# Keypad coding robot kit: the dart launcher

**Who it is for**
- Children from 8 up and school classes who are learning to put commands in order.
- They build a robot, key in a list of moves and watch it carry them out, with no phone or computer. A dart that hits or misses shows at once whether the list was right.

**What it is**
- A tricycle with a rider and a spring dart gun, programmed on its own keypad.
- The same kit also builds a drawing robot and a sweeper. This brief covers the launcher, but its pieces should leave room for the other two.
- 50,000 kits a year. We make components on our own lines and have a toolroom, so new pieces are welcome if they suit that number. Motors, cells and electronics come from the trade.

**What it must do**
- Drive forward at 40 to 60 mm/s, slow enough to follow.
- Make a quarter turn to either side within 10 s.
- Carry three darts, 12 g in all, and fire one per command within 8 s.
- Throw a dart at least 0.5 m.
- Stand still while it fires, on a table that slopes 5 degrees.
- Come to no harm when a child holds a wheel.

**Limits**
- Loaded with darts: 200 mm long, 120 mm wide, 180 mm high.
- 400 g with cells.
- 6 V from household cells, with an hour of running on one set.
- Indoors, on dry tables and floors.

**Safety and building**
- EN 71-1. No dart may carry more than 0.08 J.
- A complete dart must be longer than the 57 mm small-parts gauge.
- The owner builds it with a size 1 cross screwdriver and no glue. An adult may help.

The designer's answer:

**What the table and the toy rules ask**

At 335 g the robot weighs 3.3 N, so driving takes little force. The hard cases are a held wheel, which loads the gears with a stalled motor, and the gun, which must throw a dart 0.5 m yet stay under 0.08 J. The robot never has to drive and fire at once.

**Three jobs from two motors**

1. **One motor drives and fires, the other steers.** A third motor and gear train would add about 44 g (an estimate) and leave some 20 g of the mass limit. One motor for each front wheel would steer well, but turning on the spot uses both directions of both motors and leaves none free for the gun. Here the drive motor runs forward to drive and backward to fire. The price is that the launcher cannot reverse.

2. **The tail steers with a roller wheel.** A steered fork on a timed motor would need end stops or a position sensor. Instead, a wheel on a fore-and-aft axis pushes the tail sideways, and its six free rollers let it trail when the robot runs straight. It turns at 10,000 / 672 = 14.9 rpm. On a radius of 21.5 mm that is 33.5 mm/s at the floor, 134 mm behind the front axle, so a quarter turn (210 mm) takes 6.3 s without slip. Both front wheels share an axle and scrub in a turn. With equal grip the tail wins once it carries a fifth of the weight, and the body, cells and rear gearbox all sit toward it.

**Slowing a 10,000 rpm motor**

3. **Both gearboxes use the same five-stage train.** A crown gear turns the drive through a right angle, then gears step between two shafts 11.5 mm apart: 36/10 × 32/14 × (36/10)³ = 384:1. With 24/16 outside and 52 mm tyres the robot runs at 47 mm/s at 10,000 rpm. One stage fewer would give 170 mm/s. The rear case mirrors the front one.

4. **Acetal inside, steel shafts.** A stalled motor gives 0.0016 × 384 × 0.45 = 0.28 N m at the hexagon shaft, or 31 N on the last 36-tooth gear. That gear is dished over its neighbour so that its teeth can be 6 mm wide. I estimate 55 MPa in the pinion that drives it.

**Standing still to fire**

5. **A rocker disconnects the wheels.** A 0.9 N spring makes one pinion drag. Forward, that drag swings the drive pinion into the wheel's gear. Backward, it swings it out by 12 degrees, which leaves 0.8 mm between the tooth tips. A ratchet in the axle would also free the wheels, but would tug at them as it clicked.

6. **A spring brakes the axle.** With the rocker out, nothing else holds the robot. A 6 N spring between the left bracket and wheel rubs at both ends of the axle: 2 × 0.3 × 6 × 5 = 18 N mm, or 0.69 N at the tyre. A 5 degree slope asks for 0.29 N.

**A gun meant to stay under its limit**

7. **The springs store less than a dart may carry.** Two springs of 0.38 N/mm pull 1.6 N together at rest and 10.3 N at the end of the yoke's slots, 11.5 mm back. That is 0.07 J in all. If a 4 g dart takes 0.02 J it leaves at 3.2 m/s.

8. **A loose striker hits the dart.** A striker fixed to the springs would either stop short of the dart or stand where the next one must drop. So the springs pull a yoke, which stops at the ends of its slots, and the striker flies on up to 3.5 mm.

9. **A slow cam cocks it.** A ratchet takes the cam along when the motor runs backward. At 1,664:1 it turns at 6 rpm, and each of its two fingers makes a shot. Cocking needs about 10 N × 13.3 mm = 0.13 N m; the motor gives 0.001 × 1,664 × 0.3 = 0.5 N m.

10. **The darts stack in a zigzag.** Three 13.4 mm darts stand 35.5 mm high this way, against 40.2 mm in a straight stack. Gravity feeds them. With its soft tip each is 68 mm long.

**The rider carries the electronics**

11. **Cells in the body, keypad and board in the head.** The keys press switches on the board directly, so no cable runs to them. Both motors running, with the logic, draw 0.34 A. AAA cells give about 0.8 Ah, or 2.3 h. AA cells would add some 46 g for time nobody asked for.

12. **Plugs and stall.** The battery plug has a 2.5 mm pitch and the motor plugs 2 mm, so 6 V cannot be plugged into a motor socket. With two like motor plugs, swapped leads would make a quarter turn to one side fire a dart. So the drive motor's plug has three ways and uses the outer two, which makes it 2 mm too wide for the steering socket. A steering plug pushed into the drive socket meets the dead middle pin and runs nothing. The controller ends a move whose motor has drawn over 0.35 A for 0.1 s. The leads leave the gearboxes squeezed between the case halves, pass the body's right side and run up behind it to the head.

**Making 67 moulded shapes**

- At 50,000 kits a year every plastic piece is injection moulded. Pieces of one material and colour can share a tool.
- ABS: cases, body, limbs, wheels, gun and large outside gears. Walls are mostly 1.5 mm, with 1 degree of draft and 0.6 on fits.
- Acetal: inside gears, small outside pinions, pawl, cam and striker.
- TPE: tyres, rollers, dart tips and eye rings. Clear polystyrene: lenses.
- Push fits have crush ribs that take up the scatter between mouldings. Most long ones grip only over their last 2.5 mm.
- Shafts: cut from drawn bar and plated. Springs: coiled stainless wire.
- Bought: two size 130 motors, cell holder, cells, switches, lamps, connectors, washers and 24 tapping screws in two lengths.

**Building it with one screwdriver**

1. Press the pinions on the motors, lay each train in its green case half and close it with three screws.
2. Build the rocker, wheels, roller wheel, gun, stand, darts, eyes and head.
3. Fit the rocker and its gears to the front gearbox, then the gun between its stand halves, then the two large gears that run on the stand, and last the axle and wheels.
4. Join the rear gearbox with two pegs and a screw; add the tail bracket and roller wheel.
5. Screw on the body, load the cells, hook in the cover and fit the head.
6. Plug in three leads with the switch at 0. Add the limbs and load the darts.

For new cells, one captive screw frees the cover.

**Check against the brief**

- Size: met, about 179 × 100 × 160 mm over dart tips, elbow clips and gun sight, against 200 × 120 × 180 mm.
- Mass: met as modelled, on an estimate of 335 g against 400 g.
- Speed: 47 mm/s on 6 V without load, but missed as the cells run down, since 40 mm/s takes 5.1 V at the motor. The gearbox needs a lower ratio, and the controller must hold the motor's voltage steady.
- Quarter turn: 6.3 s without slip; to be tested with the tyres scrubbing, on tables and floors and with low cells.
- Three darts, 12 g: met, at 4 g each. One per command: not shown, since a timed run can stop the cam short or fire a second dart. The cam needs a position switch.
- Shot within 8 s: not shown. Half a cam turn and one ratchet tooth take 5.8 s at 10,000 rpm; after a forward move the cam starts a few degrees further back. The new ratio must also keep the limit under load and on low cells.
- Throw: about 0.8 m estimated; to be tested.
- Standing on 5 degrees: met at rest, 0.69 N against 0.29 N; recoil to be tested.
- Held wheel: to be tested, with the gear teeth near 55 MPa, where acetal yields at some 65 MPa; fatigue from repeated stalls must be worked out.
- 6 V and one hour: met, about 2.3 h.
- Dart energy: 0.07 J in the springs against 0.08 J, a margin that springs a seventh too strong would use up; the dart's speed must be measured with the strongest allowed. Dart length: met, 68 mm against 57 mm. The rest of EN 71-1: missed at the outside gears, which lie open and can nip a finger with up to 62 N; all else to be tested. Guards must cover their meshes at the stand, the left wheel and the tail. Still to be worked out is how they clear the swinging rocker, the wheel and the rider's movable arm and leg, and leave no gap for a finger. They add mouldings and use some of the 65 g left.
- Screwdriver, no glue: not shown, since some push fits may need up to 155 N (an estimate), which is a job for an adult. If adults can't press that by hand, the crush ribs must shrink.
- Other two builds: clips and sockets are provided; to be tested.

Weak spots, open where a change is named:
- There is no slip clutch. A hard jam in the gun puts about 0.8 N m / 12.8 mm = 62 N on a 12-tooth ABS pinion: 62 / (4.3 × 0.8 × 0.245) = 74 MPa, more than ABS bears. The stall cut comes too late: a stalled motor draws 0.4 A, so at 0.35 A the tooth already bears about 74 × 0.35 / 0.4 = 65 MPa, and with tired cells the current may not reach its threshold. A lower and faster cut would trip on the 0.4 A that the motor draws at every start. So the gun's train must get a slip clutch set near 0.3 N m at the cam, over twice what cocking takes, which leaves 74 × 0.3 / 0.8 = 28 MPa on the tooth. Until then this need is missed: the clutch's place in the train, its spring and how far wear shifts its setting have still to be worked out.
- The roller wheel's axis slopes 17 degrees to the floor, so a roller parked off centre makes the robot drift.
- Moves are timed, with no encoders, so distances vary. Drift or distance can make a right list miss, so the axle and roller wheel need encoders.
- The mode switch is the only stop.

The gear guards, the gun's slip clutch, the new ratio, the cam's switch and the encoders are still missing from the model that follows. Please don't release it before all are in.

design.py (build123d, millimetres) builds the pieces and their assembly, and ends with product, the parts list, where each made piece names the folder of its shop programs. Its other words: bodies: what moves as one, the first standing still; joins: how the copies of a body hold; joints: a tree, each at 0 in the pose drawn; flexible: thin and springy; stops: copies that meet at the end of a range; couples: gears, screws, belts and cables; followers: pushed along until they touch; rolls: how it runs on the floor; springs: their two ends; cables: drawn only; order: each copy with the way it comes from, and how far; show: about six seconds of the product at work; along: threaded on before the wire is fixed; pushed: stays until it is moved on; yearly: how many are made in a year; spec: the ratings, loads, sizes and flows of such a product; drives: what moves each axis; tools: tool points with their payload. Part 1 of 3:

FILE: design.py
"""Keypad coding robot, dart launcher build: a tricycle with a spring gun and a rider who wears the keypad on his head."""
from functools import cache
from math import acos, asin, cos, degrees, hypot, pi, radians, sin, sqrt, tan

from build123d import *


CUT, KEEP = Mode.SUBTRACT, Mode.INTERSECT


def polar(r, angle, about=(0, 0)):
    return (about[0] + r * cos(radians(angle)), about[1] + r * sin(radians(angle)))


# Mouldings
WALL, RIB = 1.5, 1.2
DRAFT, FIT_DRAFT = 1.0, 0.6
RUN = 0.2  # play of a running fit, on the diameter
SNUG, CRUSH = 0.04, 0.2  # push fits and pivots set by hand: interference of the bore, and of its crush ribs, which is twice what mouldings scatter
GRIP, EASE = 2.5, 0.04  # a long push fit is tight only over this length, and has this play before it, so that it goes home by hand
STRETCH = 0.025  # share by which a soft piece is made under the size that it grips
SCREW_D, PILOT, CLEAR, HEAD_ROOM = 2.3, 1.8, 2.6, 5.2  # tapping screw, size 1 cross recess
BOSS, WELL = 5.0, 7.4  # outside of a boss that takes the thread, and of one that takes the head
PEG = 4.0

# Front wheels. The chassis is measured from their axle: a backward, b upward, w out to the left.
TYRE_D, RIM_D, RIM_IN, RIM_OUT, WHEEL_OUT = 52, 46, 26.4, 34.6, 40
HUB_IN, HUB_TEETH = 19.4, 24
AXLE_D, AXLE_BORE, AXLE_HEX, AXLE_END, AXLE_SLOPE = 8.3, 4.2, 7, 34.5, 1.5
AXLE_CATCH, AXLE_BARB, AXLE_SLIT, AXLE_SLIT_END = 32.5, 0.35, 1.4, 23.5  # barbs on the axle's slit ends hold the wheels against the spring
NOSE_DOWN = 17
LUG_AT, LUG_W = (5, 6.5), (-4.5, -0.5)
BRACKET_W, SLEEVE_W = (-13, 11.8), (-HUB_IN + 0.05, 14.5)
AXLE_KEY, AXLE_KEY_A = 3, 6.3  # a rib across the gearbox's nose takes the wheels' load off the lug
BRAKE_D, BRAKE_WIRE, BRAKE_COILS, BRAKE_FREE = 10.6, 0.7, 2, 10.4
BRAKE_LENGTH = HUB_IN - SLEEVE_W[1]

# Gearbox, measured from the hex shaft, z = 0 at the seam
CASE_NOSE, CASE_END, CASE_TOP, CASE_WAIST, CASE_BOTTOM = -11.5, 48, 16.5, 12.5, -23.2
DARK_Z, GREEN_Z, BEARING_TOP = 10, -17, 15.4
CASE_SCREWS = [(16, -17.3), (40.5, -17.3), (8, 11.3)]
CASE_SEAT = -2.6
FINE, SHIFT = 0.5, 0.25  # module of the inside gears, and the profile shift that thickens their pinions' teeth
PINION, CROWN, CROWN_PINION, GREY, WHEEL = 10, 36, 14, 32, 36
SHAFT_PITCH = FINE * (PINION + WHEEL) / 2
HEX_AF, HEX_LENGTH, HEX_Z = 2.2, 37, -16  # 2.2 across flats leaves a wall in the ten-tooth pinions
ROUND_D, ROUND_LENGTH = 2.5, 24.5
GEAR_BORE, JOURNAL_PLAY = 2.65, 0.15
MOTOR_X, MOTOR_Z, MOTOR_LENGTH = 14, -7.6, 25  # size 130 can, 20.1 x 15.1 x 25 with bosses of 6.15 and 10, lying lengthwise
MOTOR_SHAFT, PINION_Z, TAG_X, TAG_Y, TAG_H = 8, 2.7, 37.5, 4, 2  # the solder tags stand on the end cap's upper flat
CROWN_Z, GREY_Z, YELLOW_Z, ORANGE_Z, GEARS_TOP = -12, -8.9, (-4, -1.3), 1.2, 7.2
YELLOW_LENGTH, END_PLAY, BUSH_FLANGE = GEARS_TOP - YELLOW_Z[1], 0.1, 1.4
HOLDER_TOP = 1.6
LEAD_D, LEAD_GRIP = 1.2, 1.05  # the halves squeeze the motor's wires where they leave
SLEEVE_D, SLEEVE_Z, BUSH_D, PIVOT_D = 5.5, 12.8, 4.5, 8  # the hubs of the orange gear and the output gear meet in the bearing
COUPLING_Y, COUPLING_Z, COUPLING_PEG, COUPLING_SCREW = (5, -9), 5.3, 5.7, (44.2, -9)  # two pegs and a screwed tab join the gearboxes
CLIP_X, CLIP_Z = (29.5, 33.5), (-11, -15)
HEX_AT, SEAM_W = (20.5, 3.2), 2

# Outside gears
COARSE = 0.8
OUTPUT, SMALL, STEP, CLUTCH, TAIL_TEETH = 16, 12, 26, 32, 28
OUTPUT_Z = (16.7, 22)
PLANET_R = COARSE * (OUTPUT + SMALL) / 2
AXLE_MESH = COARSE * (HUB_TEETH + SMALL) / 2
AXLE_ANGLE = 180 + degrees(acos(HEX_AT[0] / hypot(*HEX_AT)))
DRIVE_ANGLE = AXLE_ANGLE - degrees(acos((PLANET_R**2 + hypot(*HEX_AT) ** 2 - AXLE_MESH**2) / (2 * PLANET_R * hypot(*HEX_AT))))
DRAG_ANGLE, IDLER_ANGLE, STEP_ANGLES, CLUTCH_ANGLE = -45, 70, (9, 39), 110
DRIVE_AT, DRAG_AT, IDLER_AT = (polar(PLANET_R, angle, HEX_AT) for angle in (DRIVE_ANGLE, DRAG_ANGLE, IDLER_ANGLE))
STEP_MESH = COARSE * (STEP + SMALL) / 2
LOW_STEP_AT = polar(STEP_MESH, STEP_ANGLES[0], IDLER_AT)
HIGH_STEP_AT = polar(STEP_MESH, STEP_ANGLES[1], LOW_STEP_AT)
CAM_AT = polar(COARSE * (STEP + CLUTCH) / 2, CLUTCH_ANGLE, HIGH_STEP_AT)
POST_D, POST_TOP, POST_PEG, PIN_SEAT = 9, 15.5, 6.8, 11.2  # each gear pin is pushed down to its socket's floor, which leaves the gear 0.4 of end play
PIN_D, GEAR_PIN_D, PIN_HEAD, PIN_HEAD_H, PIN_ROOM = 3.8, 4.6, 5.5, 1.5, 5.9
SHORT_PIN, LONG_PIN, DARK_PIN_W = OUTPUT_Z[1] - PIN_HEAD_H - PIN_SEAT, 12.5, 30.8
SMALL_LENGTH, STEP_LENGTH, STEP_FACE, STEP_W = 6.3, 11.5, 4.5, (19.7, 26.9)
STEP_POST_D, STEP_POST_IN, STEP_HUB = 7.2, 3.8, 10.2  # each step gear's wheel runs on its post, and only its pinion on the pin
ROCKER_SWING, ROCKER_STOP_R, ROCKER_STOP_ANGLE, STOP_D = 12, 13, 255, 5
DRAG_D, DRAG_WIRE, DRAG_COILS, DRAG_FREE, DRAG_LENGTH = 5.6, 0.35, 2, 4.2, 2.2  # presses the drag pinion on its post with 0.9 N
DRUM_D, DRUM_W, RATCHET_TEETH, RATCHET_R = 27.6, 21.8, 12, (11.2, 12.4)
CAM_R, CAM_T, CAM_FINGERS, CAM_HEX, PAWL_HEX = 13.3, 2.9, 2, 5.5, 6
PAWL_GAP, PAWL_FILLET = 0.3, 1.2  # between the pawl's arms and the ratchet's teeth, and at the roots of its arms

# Gun, measured from the muzzle: u backward along the lowest dart, v upward
MUZZLE, GUN_UP = (-24, 123.4), 16
SHROUD_LENGTH, SHROUD_W, SHROUD_TOP, SHROUD_BOTTOM, BARREL_W = 55, 14.3, 32.9, -8.3, 9
BREECH_END, BREECH_W, BREECH_BOTTOM = 92.5, 8.6, -10.6
VENT_U, VENT_PITCH, VENTS = 9.5, 10.8, 4
DART_D, DART_LENGTH, DART_BORE, TIP_LENGTH = 13.4, 60, 11.4, 8.2
TIP_NECK, TIP_BARB = 6, 0.8  # the tip's barbed head is pushed through the dart's nose and spreads behind it
DART_U, DARTS = SHROUD_LENGTH - WALL - 0.2, [(0, 0), (12, -6), (22.05, 2.9)]  # tails at the magazine's back wall; v, w: a zigzag stack
ANCHOR_U, YOKE_U, SPRING_V, SPRING_W, CAP_W = 43.5, 60, -1.2, 11.6, 13.6
SPRING_D, SPRING_WIRE, SPRING_PEG, CAP_PEG = 3.8, 0.45, 3.6, 2.9  # each loop goes round the neck of its peg, under the cap
SPRING_U = (ANCHOR_U - (CAP_PEG + SPRING_WIRE) / 2, YOKE_U + (CAP_PEG + SPRING_WIRE) / 2)
SPRING_LENGTH = SPRING_U[1] - SPRING_U[0]
SPRING_COILS, SPRING_FREE = 25, 17.8
# The springs pull a yoke, which throws the loose striker. The yoke stops at the ends of its slots with the striker still behind the wall; the striker flies on into the dart
STROKE, FLIGHT = 11.5, 3.5
STRIKER_FACE, STRIKER_V, STRIKER_W = DART_U + 0.4, (-4.65, 3.65), 6.8
YOKE_FRONT, YOKE_BACK, YOKE_T = YOKE_U - 2, 63, 4
CATCH_U, CATCH_V, CATCH_W = 57, -13, 2  # the striker's lug
KEELS, KEEL_R, KEEL_W = [(45, -13.3), (77, -14.5)], (3.1, 2.8), 2.5
BREECH_SCREW = (87.3, 1)
STAND_W, STAND_SCREW, STAND_PEGS, STAND_PEG = 10, (51, 20), [LOW_STEP_AT, (55, 10.5)], 4

# Roller wheel and the upright gearbox that steers with it
ROLLERS, ROLLER_R, ROLLER_D, ROLLER_LENGTH = 6, 16.5, 10, 10.6
ROLLER_PIN_D, ROLLER_PIN_LENGTH = 2.2, 14.2
TAIL_A = 122
TAIL_B = (ROLLER_R * cos(radians(NOSE_DOWN)) + ROLLER_D / 2 - TYRE_D / 2 - TAIL_A * sin(radians(NOSE_DOWN))) / cos(radians(NOSE_DOWN))
REAR_Y = 3.5
TAIL_X = -sqrt((COARSE * (OUTPUT + TAIL_TEETH) / 2) ** 2 - REAR_Y**2)
REAR_A, REAR_B = HEX_AT[0] + CASE_END - GREEN_Z, TAIL_B - TAIL_X
TAIL_Z, TAIL_EARS, TAIL_PLATE = TAIL_A - REAR_A, [(-14, -4), (-14, 11)], 2.4
STUB_D, STUB_SLOPE = 6.8, 1.5
HUB_FRONT, HUB_REAR, HUB_NOSE, HUB_HEX, HUB_PEG_R = 4.2, 2.6, 13.8, 8.6, 10.2
HUB_PEG, HUB_PEG_ANGLES, HUB_PEG_PLAY = 2.4, (30, 150, 270), 0.2  # the rear hub's pegs sit in radial slots, with this play each way: the slots' flanks centre the halves however they shrink

# Rider
BODY_FRONT, BODY_BACK, BODY_BOTTOM, BODY_TOP, BODY_W = REAR_A + DARK_Z, 124, 2, 67, 21.5
BODY_SCREWS, COVER_SCREW = [(9, -9.5), (9, 9.5)], (30, 16.8)  # b, w
LIPS_B, LIP, TONGUE, TONGUE_Z = (13, 38.5), 10, 6.6, (-2.25, -3.75)  # opposite its screw, two tongues hook the cover into the body's right wall
PACK, PACK_A, PACK_B = (24.5, 26, 53), 99.3, 4.5  # holder for four AAA cells, two by two
CELL_D, CELL_LENGTH, CELL_BAY = 10.3, 44.3, 10.7  # AAA, IEC 60086 LR03
SHOULDER, SHOULDER_SEAT, SHOULDER_W, HIP, HIP_W, LEG_W = (110, 52), 23.5, 32.5, (105, 9), 26.5, 8.5
HIP_SEAT, HIP_PEG, HAND_DEPTH, ELBOW_PIN_ENDS = 3, 5, 6, (-6, 5.1)
HIP_GRIP = 1.5  # shorter than the body's grip, so that the leg turns on its pin
BALL_D, BALL_LIP, ARM_LENGTH, FOREARM_LENGTH, FOREARM_H, ELBOW_PIN_D = 6.4, 0.15, 27, 25.5, 7.6, 2.6
WRIST_SLOT = 4  # parts the wrist's ball into two cheeks inside the hand, which spring past the lip under a thumb
ELBOW_COLLAR = 3.5  # the elbow's pin is tight only over this length, in the fork's lower cheek and the mouth of the forearm's eye
ARM_OUT, ARM_ROLL, ELBOW_BEND, HAND_TURN = 19, 5, 87, 166
NECK_AT, NECK_W = (74.5, 120.5), 5.9
TENON_X, TENON_W, TENON_TOP = (71.3, 79), 5.6, -4.5  # the neck goes on into a socket in the head

# Head, measured from the floor's x and the height of the eyes
EYE_Z, EYE_Y, EYE_D, EYE_CUP, LENS_D, EYE_NECK, FROWN = 138.7, 15.5, 25, 19.4, 15.6, 8, 32
EYE_GROOVE, LENS_SEAT, LENS_TABS, BROW_Z, BROW_PEG = (-1.85, 0.2), 4.6, 8.2, 3.6, 2.4
HEAD_FRONT, HEAD_BACK, HEAD_R, SEAM_STEP, SEAM_X = 62.5, 127, 13.5, 3, (87.5, 90.5)
HEAD_ROWS = [(61, 27.5, 12.1), (75, 29, HEAD_R), (112, 29, HEAD_R), (128, 25, 9.8)]  # x, half width, half height
HEAD_SCREWS = [(x, y) for x in (80, 111) for y in (-24, 24)]
BOARD_SCREWS, BUZZER_AT = [(77.5, 11.5), (100.5, -11.5)], (80, -9.7)
BOARD_X, BOARD_Y, BOARD_Z, BOARD_T = (71, 124), (27, 21), 0.25, 1.6
KEYPAD_X, KEY_PITCH, KEY_SEAT, KEY_TOP, KEY_TRAVEL = 89, 15, 8.5, 15.4, 0.25
KEY_PLAY = 0.3  # between a key's flange and its guide, so that no key is held down by the head
TACT_H = 4.3
SLIDER_AT, SLIDER_STEP = (108, -13.5), 2
LOOP_X, LOOP_SEAT = 118, 11.3
LOOP_LEG_Y, LOOP_LEG, LOOP_BARB = 10, 5, 0.45  # two barbed legs hold the loop
SOCKET_Y, SOCKET_Z = (-9, 0, 9), (-2.8, -2.2, -2.2)  # battery: JST XH, 2.5 pitch, too large for the others; steering and drive motor: JST PH, 2 pitch, with two and three ways, so that they cannot be swapped


# Sketches and features that the pieces share
def outline(*corners):
    """A polygon; a third number in a corner is its radius."""
    with BuildSketch() as sketch:
        with BuildLine():
            Polyline(*[c[:2] for c in corners], close=True)
        make_face()
        for c in corners:
            if len(c) > 2 and c[2]:
                fillet(sketch.vertices().sort_by_distance((c[0], c[1], 0))[0], c[2])
    return sketch.sketch


def rect(x0, x1, y0, y1, r=0):
    return outline((x0, y0, r), (x1, y0, r), (x1, y1, r), (x0, y1, r))


def disc(d, at=(0, 0)):
    with BuildSketch() as sketch:
        with Locations(at):
            Circle(d / 2)
    return sketch.sketch


def hexagon(flats):
    with BuildSketch() as sketch:
        RegularPolygon(flats / 2, 6, major_radius=False)
    return sketch.sketch


def slot(width, start, end):
    with BuildSketch() as sketch:
        SlotCenterPoint(((start[0] + end[0]) / 2, (start[1] + end[1]) / 2), end, width)
    return sketch.sketch


def grown(shape, by):
    with BuildSketch() as sketch:
        add(shape)
        offset(amount=by)
    return sketch.sketch


def blended(radius, *shapes):
    """The shapes as one outline with its inside corners rounded."""
    with BuildSketch() as sketch:
        add(list(shapes))
        offset(amount=radius)
        offset(amount=-radius)
    return sketch.sketch


def toothed(teeth, module, shift=0):
    """Involute spur gear, 20 degrees, with a tooth on the x axis, round roots and 0.2 module of backlash in a pair. A shifted wheel keeps its tips, for a longer contact."""
    pitch = module * teeth / 2
    base, tip = pitch * cos(radians(20)), pitch + (0.95 + max(shift, 0)) * module
    foot, root = (pitch - (depth + max(-shift, 0)) * module for depth in (0.7, 1.2))
    involute = lambda r: tan(acos(min(base / r, 1))) - acos(min(base / r, 1))
    half = lambda r: degrees(module * (pi / 2 - 0.1 + 2 * shift * tan(radians(20))) / 2 / pitch + involute(pitch) - involute(r))
    edges, step = [], 360 / teeth
    for k in range(teeth):
        centre = k * step
        edges += [Edge.make_three_point_arc(*[polar(r, centre + side * half(r)) for r in (foot, (foot + tip) / 2, tip)]) for side in (-1, 1)]
        edges.append(Edge.make_line(polar(tip, centre - half(tip)), polar(tip, centre + half(tip))))
        edges.append(Edge.make_three_point_arc(polar(foot, centre + half(foot)), polar(root, centre + step / 2), polar(foot, centre + step - half(foot))))
    return Sketch([Face(Wire(edges))])


def rise(sketch, z0, z1, slope=DRAFT, mode=Mode.ADD, round=0, bevel=0, on=Plane.XY):
    """Extrudes the sketch from z0 to z1, narrowing by the slope; round or bevel breaks the far edge."""
    way = on.z_dir * (1 if z1 > z0 else -1)
    axis = Axis((0, 0, 0), way)
    with BuildPart(mode=Mode.PRIVATE) as feature:
        extrude(on.offset(z0) * sketch, abs(z1 - z0), dir=way, clean=False)
        if slope:
            draft(feature.faces().sort_by(axis)[1:-1], Plane(on.offset(z0).origin, z_dir=way), slope)
        if round:
            fillet(feature.faces().sort_by(axis)[-1].edges(), round)
        if bevel:
            chamfer(feature.faces().sort_by(axis)[-1].edges(), bevel)
    add(feature.part, mode=mode)


def hole(d, at, z0, z1, slope=FIT_DRAFT, on=Plane.XY):
    """A cored hole with its mouth at z0."""
    rise(disc(d, at), z0, z1, slope, CUT, on=on)


def peg(d, at, z0, z1, slope=FIT_DRAFT, on=Plane.XY):
    """A peg with a lead-in at its tip."""
    rise(disc(d, at), z0, z1, slope, bevel=0.3, on=on)


def socket(d, at, z0, z1, slope=FIT_DRAFT, on=Plane.XY):
    """A hole with a lead-in at its mouth."""
    hole(d, at, z0, z1, slope, on)
    hole(d + 0.5, at, z0, z0 + (0.4 if z1 > z0 else -0.4), 45, on)


def ribbed(bore, size, count=4):
    """A bore's outline with crush ribs for a peg of that size."""
    tip = (size - max(CRUSH, size / 50)) / 2
    with BuildSketch() as sketch:
        add(bore)
        with PolarLocations(0, count, 90):
            add(outline((tip, 0), (tip + 0.3, -0.4), (tip + 0.3, 0.4)), mode=CUT)
    return sketch.sketch


def push_fit(d, at, z0, z1, slope=FIT_DRAFT, on=Plane.XY):
    """A ribbed hole, with a lead-in, that grips a peg of diameter d."""
    rise(Pos(*at) * ribbed(disc(d - SNUG), d), z0, z1, slope, CUT, on=on)
    hole(d + 0.4, at, z0, z0 + (0.4 if z1 > z0 else -0.4), 45, on)


def push_slot(d, play, place, z0, z1):
    """A slot along the place's x, with a lead-in, whose ribbed flanks grip a peg of diameter d and leave it that play each way."""
    ends = (-play, 0), (play, 0)
    rise(place * ribbed(slot(d - SNUG, *ends), d, 2), z0, z1, FIT_DRAFT, CUT)
    rise(place * slot(d + 0.4, *ends), z0, z0 + (0.4 if z1 > z0 else -0.4), 45, CUT)


def hex_fit(flats, z0, z1, slope=0):
    """A hexagon bore, with a lead-in at z0, whose flats carry the torque and whose ribs grip."""
    rise(ribbed(hexagon(flats - SNUG), flats, 6), z0, z1, slope, CUT)
    wedge(hexagon(flats + 0.5), z0, hexagon(flats - 0.3), z0 + (0.4 if z1 > z0 else -0.4), CUT)


def eased(section, z0, tip, slope=FIT_DRAFT, on=Plane.XY, grip=GRIP):
    """Opens a push fit from its mouth at z0 to a ramp that lies the grip's length short of the peg's tip."""
    rise(section, z0, tip + (grip - 0.2) * (1 if z0 > tip else -1), slope, CUT, bevel=0.2, on=on)


def coil(outer, wire, length):
    """The room that a coil spring takes."""
    with BuildPart() as spring:
        rise(disc(outer) - disc(outer - 2 * wire), 0, length, 0)
    return spring.part


def wedge(low, z0, high, z1, mode=Mode.ADD):
    loft([(Pos(0, 0, z0) * low).face(), (Pos(0, 0, z1) * high).face()], ruled=True, mode=mode)


def turned(*corners, mode=Mode.ADD):
    """A profile of (radius, z) corners, revolved about z."""
    revolve(Plane.XZ * outline(*corners), Axis.Z, mode=mode)


def narrowed(d, length):
    """What is left of a fit's diameter after that length of draft."""
    return d - 2 * length * tan(radians(FIT_DRAFT))


def on_gun(u, v, *radius):
    """A point of the gun as the chassis measures it."""
    x, z = polar(v, 90 - GUN_UP, polar(u, -GUN_UP, MUZZLE))
    return on_floor(x, z, *radius)


def on_floor(x, z, *radius):
    return (*polar(z - TYRE_D / 2, 90 - NOSE_DOWN, polar(x, -NOSE_DOWN)), *radius)


def on_case(at):
    return (at[0] - HEX_AT[0], at[1] - HEX_AT[1])


# Gearboxes. hand = 1 is the front one, which drives and fires; hand = -1 is its mirror image, which stands upright and steers.
def case_outline(hand):
    corners = [(CASE_NOSE, CASE_BOTTOM, 11), (CASE_END, CASE_BOTTOM, 4), (CASE_END, CASE_WAIST, 4), (28, CASE_WAIST, 4), (23.5, CASE_TOP, 3), (CASE_NOSE, CASE_TOP, 10)]
    return outline(*[(x, y * hand, r) for x, y, r in corners])


def handed(hand, x0, x1, y0, y1):
    return rect(x0, x1, y0 * hand, y1 * hand)


def green_case(hand):
    floor = GREEN_Z + WALL
    with BuildPart() as case:
        rise(case_outline(hand), 0, GREEN_Z, round=1.8)
        rise(grown(case_outline(hand), -WALL), 0, floor, mode=CUT, round=0.3)
        # Ribs that seat the motor's holders
        front, back = MOTOR_X - WALL - 0.1, MOTOR_X + MOTOR_LENGTH + 2.1
        ribs = [(front - WALL, -7), (front, -7), (front, -10.6), (back, -10.6), (back, -7), (back + WALL, -7), (back + WALL, -11.9), (front - WALL, -11.9)]
        rise(outline(*[(x, y * hand) for x, y in ribs]), floor - 0.2, -5, FIT_DRAFT)
        rise(handed(hand, front - 2, front, 7, 11), floor - 0.2, -5, FIT_DRAFT)
        rise(handed(hand, back, back + WALL, 7, 11.5), floor - 0.2, -5, FIT_DRAFT)
        for x, y in CASE_SCREWS:
            at = (x, y * hand)
            rise(disc(WELL + 0.3, at), floor - 0.2, 0, FIT_DRAFT)
            if y < 0:
                rise(handed(hand, x - 2.7, x + 2.7, CASE_BOTTOM + 0.8, y), floor - 0.2, 0, FIT_DRAFT)
            hole(HEAD_ROOM, at, GREEN_Z, CASE_SEAT)
            hole(CLEAR, at, 0, CASE_SEAT, 0)
            hole(BOSS, at, 0, -1, 0)
        rise(rect(7, 9, -1.5, 1.5, 0.9), floor - 0.2, CROWN_Z - 0.05, round=0.3)  # backs the crown gear under the motor's pinion
        rise(disc(5, (0, -(SHAFT_PITCH + 0.5) * hand)), floor - 0.2, GREY_Z - END_PLAY, FIT_DRAFT)  # the round shaft's boss, set off to clear the crown gear
        socket(ROUND_D + 0.14, (0, -SHAFT_PITCH * hand), GREY_Z - END_PLAY, floor - 0.05)
        socket(BUSH_D + JOURNAL_PLAY, (0, 0), floor, GREEN_Z, 0)
        wedge(handed(hand, 4.35, 22.15, 14.75, 17), 0, handed(hand, 8.4, 20.1, 14.9, 17), -5.6, CUT)  # notch for the dark half's tongue
    return case.part


def dark_case(hand):
    ceiling = DARK_Z - WALL
    with BuildPart() as case:
        rise(case_outline(hand), 0, DARK_Z, bevel=1.2)
        rise(grown(case_outline(hand), -WALL), 0, ceiling, mode=CUT, bevel=0.4)
        wedge(handed(hand, 4.5, 22, 15, CASE_TOP), 0, handed(hand, 8.5, 20, 15.1, CASE_TOP - 0.1), -5.5)  # tongue
        for x, y in CASE_SCREWS:
            peg(BOSS, (x, y * hand), ceiling + 0.2, -1)
            socket(PILOT, (x, y * hand), -1, 7.5)
        for x in (MOTOR_X - WALL, MOTOR_X + MOTOR_LENGTH + 0.2):  # ribs that hold the motor's holders down
            rise(handed(hand, x, x + WALL, -10, -6), ceiling + 0.2, HOLDER_TOP, FIT_DRAFT)
        rise(disc(5.4, (0, -(SHAFT_PITCH + 0.7) * hand)), ceiling + 0.2, GEARS_TOP + END_PLAY)
        socket(ROUND_D + 0.08, (0, -SHAFT_PITCH * hand), GEARS_TOP + END_PLAY, GREEN_Z + WALL + ROUND_LENGTH + 0.1)
        peg(PIVOT_D, (0, 0), DARK_Z, BEARING_TOP)
        socket(SLEEVE_D + JOURNAL_PLAY, (0, 0), BEARING_TOP, ceiling)
    return case.part


def axle_key(more=0):
    """The rib's section, as the chassis measures it."""
    half = AXLE_KEY / 2 + more
    return outline((AXLE_KEY_A - more, -half, 0.6), (AXLE_KEY_A + 3.7, -half), (AXLE_KEY_A + 3.7, half), (AXLE_KEY_A - more, half, 0.6))


def make_front_green_case():
    with BuildPart() as case:
        add(green_case(1))
        x, y = on_case(LUG_AT)
        with BuildPart():  # lug for the axle brackets
            web = on_case((AXLE_KEY_A + 0.5, 0))
            lug = outline((CASE_NOSE + 1, web[1]), web, (web[0], y - 2.8, 1.5), (x - 2.8, y - 2.8, 2.7), (x - 2.8, y + 2.8, 2.7), (CASE_NOSE + 1, y + 2.8))
            rise(lug, LUG_W[1] - SEAM_W, LUG_W[0] - SEAM_W)
            hole(CLEAR, (x, y), 0, GREEN_Z, 0)
        rise(Pos(*on_case((0, 0))) * axle_key(), 0, BRACKET_W[0] + WALL + 0.2 - SEAM_W, FIT_DRAFT)
        for at in STAND_PEGS:
            peg(PEG, on_case(at), GREEN_Z, GREEN_Z - STAND_PEG)
        rise(disc(BOSS + 0.2, COUPLING_SCREW), GREEN_Z + WALL - 0.2, GREEN_Z + 8.4, FIT_DRAFT)
        socket(PILOT, COUPLING_SCREW, GREEN_Z, GREEN_Z + 7.2)
    return case.part


def make_front_dark_case():
    with BuildPart() as case:
        add(dark_case(1))
        for y in COUPLING_Y:  # sockets for the rear gearbox
            rise(rect(CASE_END - 7.4, CASE_END - 1, y - 3.4, y + 3.4), DARK_Z - 1.2, COUPLING_Z - 3.2)
            push_fit(PEG, (y, COUPLING_Z), CASE_END, CASE_END - 6, on=Plane.YZ)
            eased(disc(PEG + EASE, (y, COUPLING_Z)), CASE_END, CASE_END - COUPLING_PEG, on=Plane.YZ)
        top = POST_TOP - WALL - 0.1
        peg(POST_PEG, on_case(IDLER_AT), DARK_Z, top)  # the idler's post is pushed over this spigot, and its pin goes on into it
        push_fit(narrowed(GEAR_PIN_D, OUTPUT_Z[1] - PIN_HEAD_H - top), on_case(IDLER_AT), top, PIN_SEAT)
        peg(STOP_D, polar(ROCKER_STOP_R, ROCKER_STOP_ANGLE), DARK_Z, DARK_Z + 2, 0)
        rise(Pos(*on_case((0, 0))) * axle_key(), 0, BRACKET_W[1] - WALL - 0.2 - SEAM_W, FIT_DRAFT)
        for at in STAND_PEGS:
            peg(PEG, on_case(at), DARK_Z, DARK_Z + STAND_PEG)
        rise(rect(41.5, 44.5, 10, 14), 0, LEAD_GRIP, 10, CUT)  # way out for the motor's lead
    return case.part


TAB_AT, TAB_Y = (HEX_AT[1] + COUPLING_SCREW[1] - REAR_B, GREEN_Z - CASE_END + COUPLING_SCREW[0]), SEAM_W + GREEN_Z + REAR_Y


def make_rear_green_case():
    with BuildPart() as case:
        add(green_case(-1))
        for y in COUPLING_Y:
            peg(PEG, (HEX_AT[1] + y - REAR_B, SEAM_W + COUPLING_Z + REAR_Y), GREEN_Z, GREEN_Z - COUPLING_PEG)
        x, z = TAB_AT
        rise(outline((x - 3.5, GREEN_Z), (x - 3.4, z - 3.3, 3), (x + 3.4, z - 3.3, 3), (x + 3.5, GREEN_Z)), -TAB_Y, WALL - TAB_Y, 0, on=Plane.XZ)
        hole(CLEAR, TAB_AT, -TAB_Y, WALL - TAB_Y, 0, Plane.XZ)
        for y0, y1 in ((2.5, 6.2), (6.9, 12.5)):  # slit tongue
            wedge(rect(CASE_END - WALL, CASE_END, y0, y1), 0, rect(CASE_END - WALL + 0.1, CASE_END - 0.1, y0 + 0.15, y1 - 0.15), 4)
        for x in CLIP_X:  # clip ribs for the kit's other builds
            rise(rect(x, x + 1.8, 22.5, 28), *CLIP_Z, 2)
    return case.part


def make_rear_dark_case():
    with BuildPart() as case:
        add(dark_case(-1))
        for x, y in TAIL_EARS:  # ears for the tail bracket
            rise(outline((CASE_NOSE + 1.3, y - 2.7), (x - 2.8, y - 2.7, 2.6), (x - 2.8, y + 2.7, 2.6), (CASE_NOSE + 1.3, y + 2.7)), 0, DARK_Z)
            socket(PILOT, (x, y), DARK_Z, 2)
        for b, w in BODY_SCREWS:  # bosses for the body
            rise(disc(BOSS, (b - REAR_B, w + REAR_Y)), DARK_Z - 1.2, HOLDER_TOP + 0.3)
            socket(PILOT, (b - REAR_B, w + REAR_Y), DARK_Z, 2.8)
        wedge(rect(46, 49, 2.35, 12.65), 0, rect(46, 49, 2.5, 12.5), 4.1, CUT)  # notch for the green half's tongue
        rise(rect(44.5, CASE_END - 1, 10.2, 17.8), DARK_Z - 1.2, 6.2)
        rise(rect(45.8, 49, 11.5, 16.5), DARK_Z, 7.6, 2, CUT)  # recess for the kit's other builds
        rise(rect(46, 49, -2, 1), 0, LEAD_GRIP, 10, CUT)  # way out for the motor's lead
    return case.part


def motor_holder(bore, thickness):
    with BuildPart() as holder:
        rise(rect(-10.5, 10.5, GREEN_Z + WALL - MOTOR_Z, HOLDER_TOP - MOTOR_Z, 1), 0, -thickness, 0)
        socket(bore, (0, 0), 0, -thickness, 0)
    return holder.part


def make_front_holder():
    with BuildPart() as holder:
        add(motor_holder(6.19, WALL))
        rise(rect(-6, 6, 7.67, HOLDER_TOP - MOTOR_Z), 0, 3, 0, bevel=0.3)  # lies on the can's flat
    return holder.part


def make_rear_holder():
    return motor_holder(10.06, 2)


def make_motor():
    with BuildPart() as motor:
        rise(disc(20.1) & rect(-11, 11, -7.55, 7.55), 0, -MOTOR_LENGTH, 0)
        rise(disc(6.15), 0, 1.7, 0)
        rise(disc(10), -MOTOR_LENGTH, -MOTOR_LENGTH - 2.3, 0)
        tags = MOTOR_X - TAG_X
        for x in (-TAG_Y, TAG_Y):
            rise(rect(x - 0.2, x + 0.2, 7.5, 7.55 + TAG_H), tags - 0.75, tags + 0.75, 0)
        rise(disc(4, (0, tags + 2)), -7.5, -9.3, 0, round=0.6, on=Plane.XZ)  # capacitor
        hole(2.06, (0, 0), 1.7, -26.1, 0)
    return motor.part


def make_motor_shaft():
    with BuildPart() as shaft:
        peg(2, (0, 0), -26, MOTOR_SHAFT, 0)
    return shaft.part


def make_pinion():
    """It is pressed on until the shaft meets the floor of its bore."""
    depth = MOTOR_SHAFT - PINION_Z
    with BuildPart() as gear:
        rise(toothed(PINION, FINE), 0, depth + 0.8, 0)
        push_fit(2, (0, 0), 0, depth, 0)
    return gear.part


def make_crown_gear():
    """Face gear 36/14: it turns the drive through the right angle."""
    foot, teeth_end, top = GREEN_Z + WALL + BUSH_FLANGE + 2 * END_PLAY - CROWN_Z, GREY_Z + 2.4 - CROWN_Z, YELLOW_Z[0] - END_PLAY - CROWN_Z
    with BuildPart() as gear:
        rise(disc(18.6), 0, 1.25, 0)
        rise(disc(5), 0, foot)
        rise(toothed(CROWN_PINION, FINE, SHIFT), 1.25, teeth_end, 0)
        rise(disc(5), teeth_end, top)
        with BuildPart(mode=Mode.PRIVATE) as tooth:
            wedge(outline((8.1, -0.38), (9.25, -0.53), (9.25, 0.53), (8.1, 0.38)), 1.25, outline((8.1, -0.1), (9.25, -0.11), (9.25, 0.11), (8.1, 0.1)), 2.35)
        with PolarLocations(0, CROWN, 180 / CROWN):
            add(tooth.part)
        socket(GEAR_BORE, (0, 0), foot, top, 0)
    return gear.part


def compound_gear(teeth, width, length):
    """A collar on the pinion keeps its teeth off the next face."""
    with BuildPart() as gear:
        rise(toothed(teeth, FINE, -SHIFT), 0, width, 0)
        rise(toothed(PINION, FINE, SHIFT), width, length - 0.3, 0)
        rise(disc(3.7), length - 0.3, length, 0)
        socket(GEAR_BORE, (0, 0), 0, length, 0)
    return gear.part


def make_grey_gear():
    return compound_gear(GREY, 2, YELLOW_Z[1] - END_PLAY - GREY_Z)


def make_yellow_gear():
    return compound_gear(WHEEL, 2.2, YELLOW_LENGTH)


def make_orange_gear():
    """Dished over the first yellow gear, so that its teeth are 6 wide: a stalled motor's 31 N at the tip of one pinion tooth is 55 MPa. Its hub runs in the case."""
    face, hub, collar, end = (z - ORANGE_Z for z in (GEARS_TOP, YELLOW_Z[0] + YELLOW_LENGTH + END_PLAY, DARK_Z - WALL - END_PLAY, SLEEVE_Z))
    with BuildPart() as gear:
        rise(toothed(WHEEL, FINE, -SHIFT), 0, face, 0)
        hole(13.4, (0, 0), 0, face - 1.8, DRAFT)
        rise(disc(6.5), face - 1.8, hub)
        rise(disc(6.8), face, collar)
        peg(narrowed(SLEEVE_D, BEARING_TOP - DARK_Z + WALL), (0, 0), collar, end)
        hex_fit(HEX_AF, hub, end)
        eased(hexagon(HEX_AF + EASE), hub, end, 0)
    return gear.part


def make_output_gear():
    """It is pressed on until the shaft meets the floor of its bore, and its sleeve takes the orange gear to its place."""
    low, high = OUTPUT_Z
    with BuildPart() as gear:
        rise(toothed(OUTPUT, COARSE), low, high, 0)
        hole(8.2, (0, 0), high, high - 3, DRAFT)
        rise(disc(5), high - 3, high)
        rise(disc(9.5), low, BEARING_TOP + 0.2, 0)
        peg(SLEEVE_D, (0, 0), BEARING_TOP + 0.2, SLEEVE_Z)
        hex_fit(HEX_AF, SLEEVE_Z, HEX_Z + HEX_LENGTH)
        eased(hexagon(HEX_AF + EASE), SLEEVE_Z, HEX_Z + HEX_LENGTH, 0)
    return gear.part


def make_shaft_bush():
    """The hex shaft stands on the floor of its bore."""
    z = GREEN_Z + WALL + END_PLAY
    with BuildPart() as bush:
        rise(disc(7), 0, BUSH_FLANGE, 0)
        peg(BUSH_D, (0, 0), 0, GREEN_Z - z, 0)
        hex_fit(HEX_AF, BUSH_FLANGE, HEX_Z - z)
    return bush.part


def make_hex_shaft():
    with BuildPart() as shaft:
        rise(hexagon(HEX_AF), 0, HEX_LENGTH, 0)
    return shaft.part


def make_round_shaft():
    with BuildPart() as shaft:
        rise(disc(ROUND_D), 0, ROUND_LENGTH, 0)
    return shaft.part


# Rocker. A spring brakes the drag pinion. Forward, its drag swings the drive pinion into the wheel's hub, and the load keeps it there; backward, it lifts it out, and the robot stands still to fire
def make_rocker():
    low = DARK_Z + 0.2
    stop = lambda turn: polar(ROCKER_STOP_R, ROCKER_STOP_ANGLE + turn)
    with BuildPart() as rocker:
        posts = [on_case(DRIVE_AT), on_case(DRAG_AT)]
        rise(blended(1, disc(10.6), *[slot(7, (0, 0), at) for at in (*posts, stop(ROCKER_SWING / 2))], slot(STOP_D + 4.4, stop(0), stop(ROCKER_SWING))), low, low + WALL, 0)
        rise(disc(10.5), low + WALL, BEARING_TOP, FIT_DRAFT)
        for at in posts:
            rise(disc(POST_D, at), low, POST_TOP)
            push_fit(narrowed(GEAR_PIN_D, 5), at, POST_TOP, PIN_SEAT)
            eased(disc(narrowed(GEAR_PIN_D, 5) + EASE, at), POST_TOP, PIN_SEAT)
        socket(PIVOT_D + RUN, (0, 0), low, BEARING_TOP)
        short = degrees(RUN / ROCKER_STOP_R)  # the window's ends are the stops; its sides run clear
        rise(slot(STOP_D + 2 * RUN + 0.04, stop(short), stop(ROCKER_SWING - short)), low, low + WALL, 0, CUT)
    return rocker.part


def make_rocker_bridge():
    low = OUTPUT_Z[1] + 0.3
    with BuildPart() as bridge:
        pins = [on_case(DRIVE_AT), on_case(DRAG_AT)]
        rise(blended(1.5, disc(19), *[disc(6.4, at) for at in pins]), low, low + WALL, 0, round=0.4)
        hole(12.6, (0, 0), low, low + WALL, 0)
        rise(slot(PIN_HEAD + 0.7, *[polar(PLANET_R, IDLER_ANGLE + turn) for turn in (0, ROCKER_SWING)]), low, low + WALL, 0, CUT)  # clears the idler's pin
        for at, head in zip(pins, (PIN_HEAD, GEAR_PIN_D)):  # the drag spring takes the place of the second head
            rise(disc(head, at), low, OUTPUT_Z[1] - PIN_HEAD_H, 0)
            rise(disc(GEAR_PIN_D, at), OUTPUT_Z[1] - PIN_HEAD_H, POST_TOP, FIT_DRAFT)
            peg(narrowed(GEAR_PIN_D, 5), at, POST_TOP, PIN_SEAT)
    return bridge.part


def make_drag_spring():
    return coil(DRAG_D, DRAG_WIRE, DRAG_LENGTH)


def make_small_gear():
    with BuildPart() as gear:
        rise(disc(11.6), 0, 0.85, 0)
        rise(toothed(SMALL, COARSE), 0.85, SMALL_LENGTH, 0)
        seat = SMALL_LENGTH - PIN_HEAD_H - 0.2
        hole(PIN_ROOM, (0, 0), SMALL_LENGTH, seat, 0)
        hole(GEAR_PIN_D + RUN, (0, 0), seat, 0)
    return gear.part


def make_idler_post():
    with BuildPart() as post:
        rise(disc(POST_D), DARK_Z, POST_TOP)
        push_fit(POST_PEG, (0, 0), DARK_Z, POST_TOP - WALL)
        push_fit(narrowed(GEAR_PIN_D, 5), (0, 0), POST_TOP, POST_TOP - WALL)
    return post.part


def split_pin(d, length, head=PIN_HEAD_H):
    with BuildPart() as pin:
        rise(disc(PIN_HEAD), 0, head, 0, round=0.5)
        peg(d, (0, 0), 0, -length)
        rise(rect(-0.55, 0.55, -3, 3), head, 0.4, 0, CUT)  # the split is only as deep as the head
    return pin.part


def make_short_pin():
    return split_pin(PIN_D, SHORT_PIN)


def make_idler_pin():
    return split_pin(GEAR_PIN_D, SHORT_PIN, 2.5)


def make_long_pin():
    return split_pin(GEAR_PIN_D, LONG_PIN)


def make_step_gear():
    with BuildPart() as gear:
        rise(toothed(STEP, COARSE), STEP_FACE, 0, FIT_DRAFT)
        rise(disc(22.4), STEP_FACE, STEP_FACE + RIB, 0, round=0.5)
        rise(toothed(SMALL, COARSE), STEP_FACE + RIB, STEP_LENGTH, FIT_DRAFT)
        hole(16, (0, 0), 0, 4.2, DRAFT)
        rise(disc(STEP_HUB), 4.2, 0)
        socket(STEP_POST_D + RUN, (0, 0), 0, STEP_POST_IN + 0.2)
        seat = STEP_LENGTH - PIN_HEAD_H - 0.2
        hole(PIN_ROOM, (0, 0), STEP_LENGTH, seat, 0)
        hole(GEAR_PIN_D + RUN, (0, 0), seat, 0)
    return gear.part


def make_clutch_gear():
    """Its drum holds the ratchet that takes the cam along only while the motor runs backward."""
    pitch = 360 / RATCHET_TEETH
    with BuildPart() as gear:
        rise(disc(DRUM_D), DRUM_W, 26, FIT_DRAFT)
        rise(toothed(CLUTCH, COARSE), 26, 30.5, FIT_DRAFT)
        rise(toothed(SMALL, COARSE), 30.5, 35.5, FIT_DRAFT)
        rise(outline(*[polar(r, k * pitch) for k in range(RATCHET_TEETH) for r in RATCHET_R[::-1]]), DRUM_W, DRUM_W + 2.9, 0, CUT)
        hole(sum(RATCHET_R), (0, 0), DRUM_W, DRUM_W + 0.7, 45)  # leads the pawl's tips in
        hole(20.4, (0, 0), DRUM_W + 2.9, 29, DRAFT)
        rise(disc(7.4), 29, 25.9)
        hole(PIN_ROOM, (0, 0), 35.5, 30.6)
        hole(PIN_D + RUN, (0, 0), 30.6, 25.9)
    return gear.part


def make_pawl():
    """Two springy arms that lie in the ratchet. Under load they bow out against its teeth, which back them."""
    low, high, outer, tip = DRUM_W - 0.2, DRUM_W + 2.6, RATCHET_R[0] - PAWL_GAP, RATCHET_R[1] - 0.15
    inner = outer - WALL
    with BuildPart() as pawl:
        with BuildSketch(mode=Mode.PRIVATE) as plan:
            with BuildSketch(mode=Mode.PRIVATE) as arm:
                with BuildLine():
                    Polyline(polar(inner, -15), polar(10.4, -0.2), polar(tip, -0.2), polar(outer, -25))
                    RadiusArc(polar(outer, -25), polar(outer, -130), outer)
                    Polyline(polar(outer, -130), polar(4, -155), polar(4, -85), polar(inner, -110))
                    RadiusArc(polar(inner, -110), polar(inner, -15), -inner)
                make_face()
            Circle(4.9)
            with PolarLocations(0, 2):
                add(arm.sketch)
        rise(blended(PAWL_FILLET, plan.sketch), low, high, 0)
        turned((tip - 0.6, high), (tip + 0.4, high), (tip + 0.4, high - 1), mode=CUT)  # lead-in
        hex_fit(PAWL_HEX, low, high)
    return pawl.part


def make_cam_shaft():
    face = DRUM_W - 0.2
    with BuildPart() as shaft:
        rise(disc(DRUM_D), face, face - 3.3, FIT_DRAFT)
        hole(DRUM_D - 2 * WALL, (0, 0), face - 3.3, face - WALL, DRAFT)
        rise(disc(9.2), face - WALL, STAND_W + 0.2)
        rise(disc(7), STAND_W + 0.2, 2.7, FIT_DRAFT)
        rise(hexagon(CAM_HEX), 2.7, -2.7, FIT_DRAFT)
        peg(5, (0, 0), -2.7, -STAND_W + 0.2)
        rise(hexagon(PAWL_HEX), face, face + 2.9, 0)
        rise(disc(5.8), face + 2.9, 25.7, 0)
        hole(2.9, (0, 0), -STAND_W + 0.2, 19.6, 0.55)
        push_fit(narrowed(PIN_D, 5.1), (0, 0), 25.7, DARK_PIN_W - SHORT_PIN)
    return shaft.part


def make_cam():
    """Each finger draws the striker back and slips off its lug."""
    pitch = 360 / CAM_FINGERS
    with BuildPart() as cam:
        finger = [(5.6, 0, 1), (CAM_R, 0, 0.4), (CAM_R, 9, 0.4), (7, 55, 3), (6.2, 120, 3)]
        rise(outline(*[(*polar(r, k * pitch + angle), edge) for k in range(CAM_FINGERS) for r, angle, edge in finger]), -CAM_T / 2, CAM_T / 2, 0)
        for side in (-1, 1):
            rise(disc(9), 0, 2.7 * side, 0)
        hex_fit(CAM_HEX, 2.7, -2.7, FIT_DRAFT)
    return cam.part


# Front axle
def axle_bracket(face, back, end, boss):
    """A shell that is open toward the lug, with a groove that sits on the gearbox's rib."""
    way, nose = (1 if back > face else -1), HEX_AT[0] + CASE_NOSE - 0.05
    floor, bore = back - way * WALL, (AXLE_D + RUN) / 2
    shape = outline((-5.9, -5.9, 5.8), (nose, -5.9, 3), (nose, 9.8, 0.6), (2.6, 9.8, 2), (-5.9, 3.2, 5))
    with BuildPart() as bracket:
        rise(shape, face, back, FIT_DRAFT)
        rise(grown(shape, -RIB) - rect(AXLE_KEY_A - WALL, nose, -9, 9), face, floor, FIT_DRAFT, CUT)
        rise(disc(boss, LUG_AT) & grown(shape, -0.6), floor, face, FIT_DRAFT)
        rise(axle_key(0.02 - way * (face - SEAM_W) * tan(radians(FIT_DRAFT))), face, floor, FIT_DRAFT, CUT)
        turned((0, back), (5.65, back), (5.55, end), (0, end))
        turned((0, floor), (bore + 0.3, floor), (bore + 0.05, floor + way * 0.3), (bore, (floor + end) / 2), (bore + 0.05, end - way * 0.3), (bore + 0.3, end), (0, end), mode=CUT)
    return bracket.part


def make_left_bracket():
    with BuildPart() as bracket:
        add(axle_bracket(SEAM_W, BRACKET_W[1], SLEEVE_W[1], BOSS + 0.2))
        rise(disc(BOSS - 0.2, LUG_AT), SEAM_W, LUG_W[1])
        socket(PILOT, LUG_AT, LUG_W[1], BRACKET_W[1] - WALL)
    return bracket.part


def make_right_bracket():
    with BuildPart() as bracket:
        add(axle_bracket(LUG_W[0], BRACKET_W[0], SLEEVE_W[0], WELL - 0.4))
        hole(4.9, LUG_AT, BRACKET_W[0], LUG_W[0] - WALL)
        hole(CLEAR, LUG_AT, LUG_W[0], LUG_W[0] - WALL, 0)
    return bracket.part


def make_axle():
    flat, catch = AXLE_HEX / 2 - (AXLE_CATCH - HUB_IN) * tan(radians(AXLE_SLOPE)), AXLE_CATCH + 0.03
    barb = [(catch, flat + AXLE_BARB), (catch + 0.4, flat + AXLE_BARB), (AXLE_END - 0.4, flat - 0.1)]
    with BuildPart() as axle:
        for side in (-1, 1):
            rise(disc(AXLE_D), 0, side * HUB_IN, 0, on=Plane.YZ)
            rise(hexagon(AXLE_HEX), side * HUB_IN, side * AXLE_END, AXLE_SLOPE, bevel=0.3, on=Plane.YZ)
            rise(outline(*[(side * x, z) for x, z in barb], *[(side * x, -z) for x, z in barb[::-1]]), -1.5, 1.5, 0, on=Plane.XZ)
            hole(AXLE_BORE, (0, 0), side * AXLE_END, side * 0.8, on=Plane.YZ)
            rise(rect(-5, 5, -AXLE_SLIT / 2, AXLE_SLIT / 2), side * AXLE_END, side * AXLE_SLIT_END, FIT_DRAFT, CUT, on=Plane.YZ)
    return axle.part


def make_axle_spring():
    return coil(BRAKE_D, BRAKE_WIRE, BRAKE_LENGTH)

def make_wheel():
    with BuildPart() as wheel:
        rim = RIM_D / 2
        turned((rim - 0.1, RIM_IN), (rim, RIM_OUT), (24.6, RIM_OUT), (24.6, 35.6), (11.8, WHEEL_OUT), (11.7, 38.2), (9.6, 38.2), (9.4, 27.5), (5.2, 27.5), (5, WHEEL_OUT), (0, WHEEL_OUT),
               (0, 26), (10.8, 26), (11, 36.7), (13.1, 36.7), (13.15, 38), (rim - 1.7, 35.1), (rim - 1.5, RIM_IN))
        rise(toothed(HUB_TEETH, COARSE), 26, HUB_IN, FIT_DRAFT)
        hole(14.2, (0, 0), HUB_IN, 25.8, DRAFT)
        rise(disc(10.8), 25.8, HUB_IN)
        for k in range(4):  # ribs under the dish
            wedge(Rot(0, 0, 90 * k) * rect(10.5, rim - 1, -0.6, 0.6), 28.5, Rot(0, 0, 90 * k) * rect(10.5, rim - 1, -0.7, 0.7), 35.5)
            wedge(Rot(0, 0, 90 * k) * rect(10, rim - 1, -0.7, 0.7), 35.5, Rot(0, 0, 90 * k) * rect(12, 14, -0.74, 0.74), 38.3)
        rise(rect(-10, 10, -0.7, 0.7), 27.3, 37.5, FIT_DRAFT)
        hex_fit(AXLE_HEX, HUB_IN, AXLE_CATCH, AXLE_SLOPE)
        rise(hexagon(AXLE_HEX + 0.2), WHEEL_OUT, AXLE_CATCH, FIT_DRAFT, CUT)
    return wheel.part


def make_tyre():
    with BuildPart() as tyre:
        seat = RIM_D * (1 - STRETCH) / 2
        turned((seat - 0.1, RIM_IN), (TYRE_D / 2, RIM_IN, 1.2), (TYRE_D / 2, RIM_OUT, 1.2), (seat, RIM_OUT))
    return tyre.part


# Roller wheel, z = 0 in the plane of the rollers
def stub_d(z):
    return STUB_D - 2 * (z + TAIL_Z - OUTPUT_Z[0] + 0.2) * tan(radians(STUB_SLOPE))


def make_tail_bracket():
    at, shoulder, end = (TAIL_X, REAR_Y), OUTPUT_Z[0] - 0.2, TAIL_Z + HUB_REAR + 0.2
    with BuildPart() as bracket:
        rise(outline((-4.6, -7.3, 2), (-17.3, -7.3, 3), (-22.3, 3.5, 5), (-17.3, 14.3, 3), (-7.3, 24.4, 1), (-4.6, 21.6, 1)), DARK_Z, DARK_Z + TAIL_PLATE, 0)
        rise(outline((-11.3, 17.4), (-12.6, 18.7), (-7.4, 23.9), (-6.1, 22.6)), DARK_Z, 4.5)  # claw round the gearbox's corner
        rise(disc(9, at), DARK_Z + TAIL_PLATE, shoulder)
        for y in (REAR_Y - 2.4, REAR_Y + 2.4):  # ribs that carry the stub's load onto the gearbox
            rise(rect(TAIL_X + 2.5, -5, y - WALL / 2, y + WALL / 2), DARK_Z + TAIL_PLATE, BEARING_TOP)
        peg(STUB_D, at, shoulder, end, STUB_SLOPE)
        hole(3.4, at, DARK_Z, end - 9.6)
        socket(PILOT, at, end, end - 8.6)
        for ear in TAIL_EARS:
            hole(CLEAR, ear, DARK_Z, DARK_Z + TAIL_PLATE, 0)
    return bracket.part


def make_tail_gear():
    low, high = (z - TAIL_Z for z in OUTPUT_Z)
    with BuildPart() as gear:
        rise(toothed(TAIL_TEETH, COARSE), low, high, FIT_DRAFT)
        hole(17.4, (0, 0), high, low + WALL, DRAFT)
        rise(disc(10.8), low + WALL, -HUB_NOSE, FIT_DRAFT)
        rise(hexagon(HUB_HEX), -HUB_NOSE, -HUB_NOSE + 2.8, 0, bevel=0.3)
        socket(stub_d(low) + RUN, (0, 0), low, 0, STUB_SLOPE)
    return gear.part


def hub_half(thickness, bevel):
    pitch, half = 360 / ROLLERS, ROLLER_LENGTH / 2 + 0.2
    notch = [(19.4, -half), (11.9, -half), (11.2, -2.5), (11.2, 2.5), (11.9, half), (19.4, half)]
    way = 1 if thickness > 0 else -1
    with BuildPart() as hub:
        rise(outline(*[polar(y, k * pitch + 90, polar(x, k * pitch)) for k in range(ROLLERS) for x, y in notch]), 0, thickness, FIT_DRAFT)
        turned((21, thickness - way * (bevel + 0.8)), (21, thickness), (20.2 - bevel, thickness), mode=CUT)
        for k in range(ROLLERS):
            hole(ROLLER_PIN_D + 0.05, (ROLLER_R, 0), -ROLLER_PIN_LENGTH / 2 - 0.1, ROLLER_PIN_LENGTH / 2 + 0.1, 0, Plane(Rot(0, 0, k * pitch) * Plane.XZ.location))
    return hub.part


def make_front_hub():
    seat = -HUB_NOSE + 2.9
    with BuildPart() as hub:
        add(hub_half(-HUB_FRONT, 1.8))
        turned((0, -HUB_FRONT), (10.6, -HUB_FRONT), (8.4, -6), (6.5, -HUB_NOSE), (0, -HUB_NOSE))
        turned((0, 0), (7.5, 0), (7.3, -HUB_FRONT), (5.3, seat), (0, seat), mode=CUT)
        hex_fit(HUB_HEX, -HUB_NOSE, seat)
        for angle in HUB_PEG_ANGLES:
            push_slot(HUB_PEG, HUB_PEG_PLAY, Rot(0, 0, angle) * Pos(HUB_PEG_R, 0), 0, -2.7)
    return hub.part


def make_rear_hub():
    with BuildPart() as hub:
        add(hub_half(HUB_REAR, 0.5))
        socket(stub_d(0) + RUN, (0, 0), 0, HUB_REAR, STUB_SLOPE)
        for angle in HUB_PEG_ANGLES:
            peg(HUB_PEG, polar(HUB_PEG_R, angle), 0, -2.5)
    return hub.part


def make_roller():
    half, rim = ROLLER_LENGTH / 2, ROLLER_R + ROLLER_D / 2
    end, bore = sqrt(rim**2 - half**2) - ROLLER_R, (ROLLER_PIN_D + RUN) / 2
    with BuildPart() as roller:
        with BuildSketch(Plane.XZ):
            with BuildLine():
                ThreePointArc((end, -half), (ROLLER_D / 2, 0), (end, half))
                Polyline((end, half), (bore, half), (bore, -half), (end, -half))
            make_face()
        revolve(axis=Axis.Z)
    return roller.part


def make_roller_pin():
    with BuildPart() as pin:
        for side in (-1, 1):
            peg(ROLLER_PIN_D, (0, 0), 0, side * ROLLER_PIN_LENGTH / 2, 0, Plane.YZ)
    return pin.part


# Gun. Both halves are drawn as the left one, with z outward, and the right one is mirrored.
SHROUD_SECTION = [(SHROUD_BOTTOM, 0), (SHROUD_BOTTOM + 0.3, BARREL_W, 2), (-1.7, BARREL_W), (7.5, SHROUD_W, 0.8), (SHROUD_TOP - 1, SHROUD_W, 6.5), (SHROUD_TOP, 0)]
MAGAZINE_SECTION = [(-6.8, -1), (-6.6, 7.4, 1), (-1.3, 7.4), (7.9, 12.8), (SHROUD_TOP - 2.4, 12.8, 5), (SHROUD_TOP - 1.45, -1)]
MOUTHS = {1: [(-6.8, -1), (-6.7, 4, 1.5), (-3, 7.2, 3), (3, 7.2, 3), (9.6, 6.4, 1), (21, 11.3, 4), (29.2, 10.4, 5.5), (30.2, -1)],
          -1: [(-6.8, -1), (-6.7, 4, 1.5), (-3, 7.2, 3), (-1.3, 7.3), (7.9, 12.75), (17, 12.75, 3), (30.2, 0), (30.2, -1)]}


def vent(k):
    u = VENT_U + k * VENT_PITCH
    return slot(3.7, (u - 0.5, 13.2), (u + 0.6, 17.8))


@cache
def shroud_recess(more):
    """The dent in the left half, whose floor leads the darts down; more = the wall gives what it takes from the inside."""
    with BuildPart() as recess:
        rise(outline((10.25 - more, 8 - 1.8 * more), (22.6 + more, SHROUD_W + 0.3 - 1.15 * more), (22.6 + more, 16), (10 - more, 16)), -1, SHROUD_LENGTH, 0, on=Plane.YZ)
        rise(outline((1.9 - 1.5 * more, 16), (2.2 - 1.5 * more, 5), (44.5 + more, 5), (50.5 + more, 16)), -5, -30, 0, KEEP, on=Plane.XZ)
    return recess.part


@cache
def magazine(side):
    with BuildPart() as room:
        rise(outline(*MAGAZINE_SECTION), 0, SHROUD_LENGTH, 0, on=Plane.YZ)
        rise(outline((WALL, -9), (SHROUD_LENGTH - WALL, -9), (SHROUD_LENGTH - WALL, SHROUD_TOP - 1.2, 4), (WALL, SHROUD_TOP - 1.2)), 0, 15, mode=KEEP)
        if side > 0:  # the darts come down the right wall, which is one plain slope
            rise(rect(38, 60, -8, 3.7), 15, 7.45, mode=CUT)
            add(shroud_recess(WALL), mode=CUT)
    return room.part
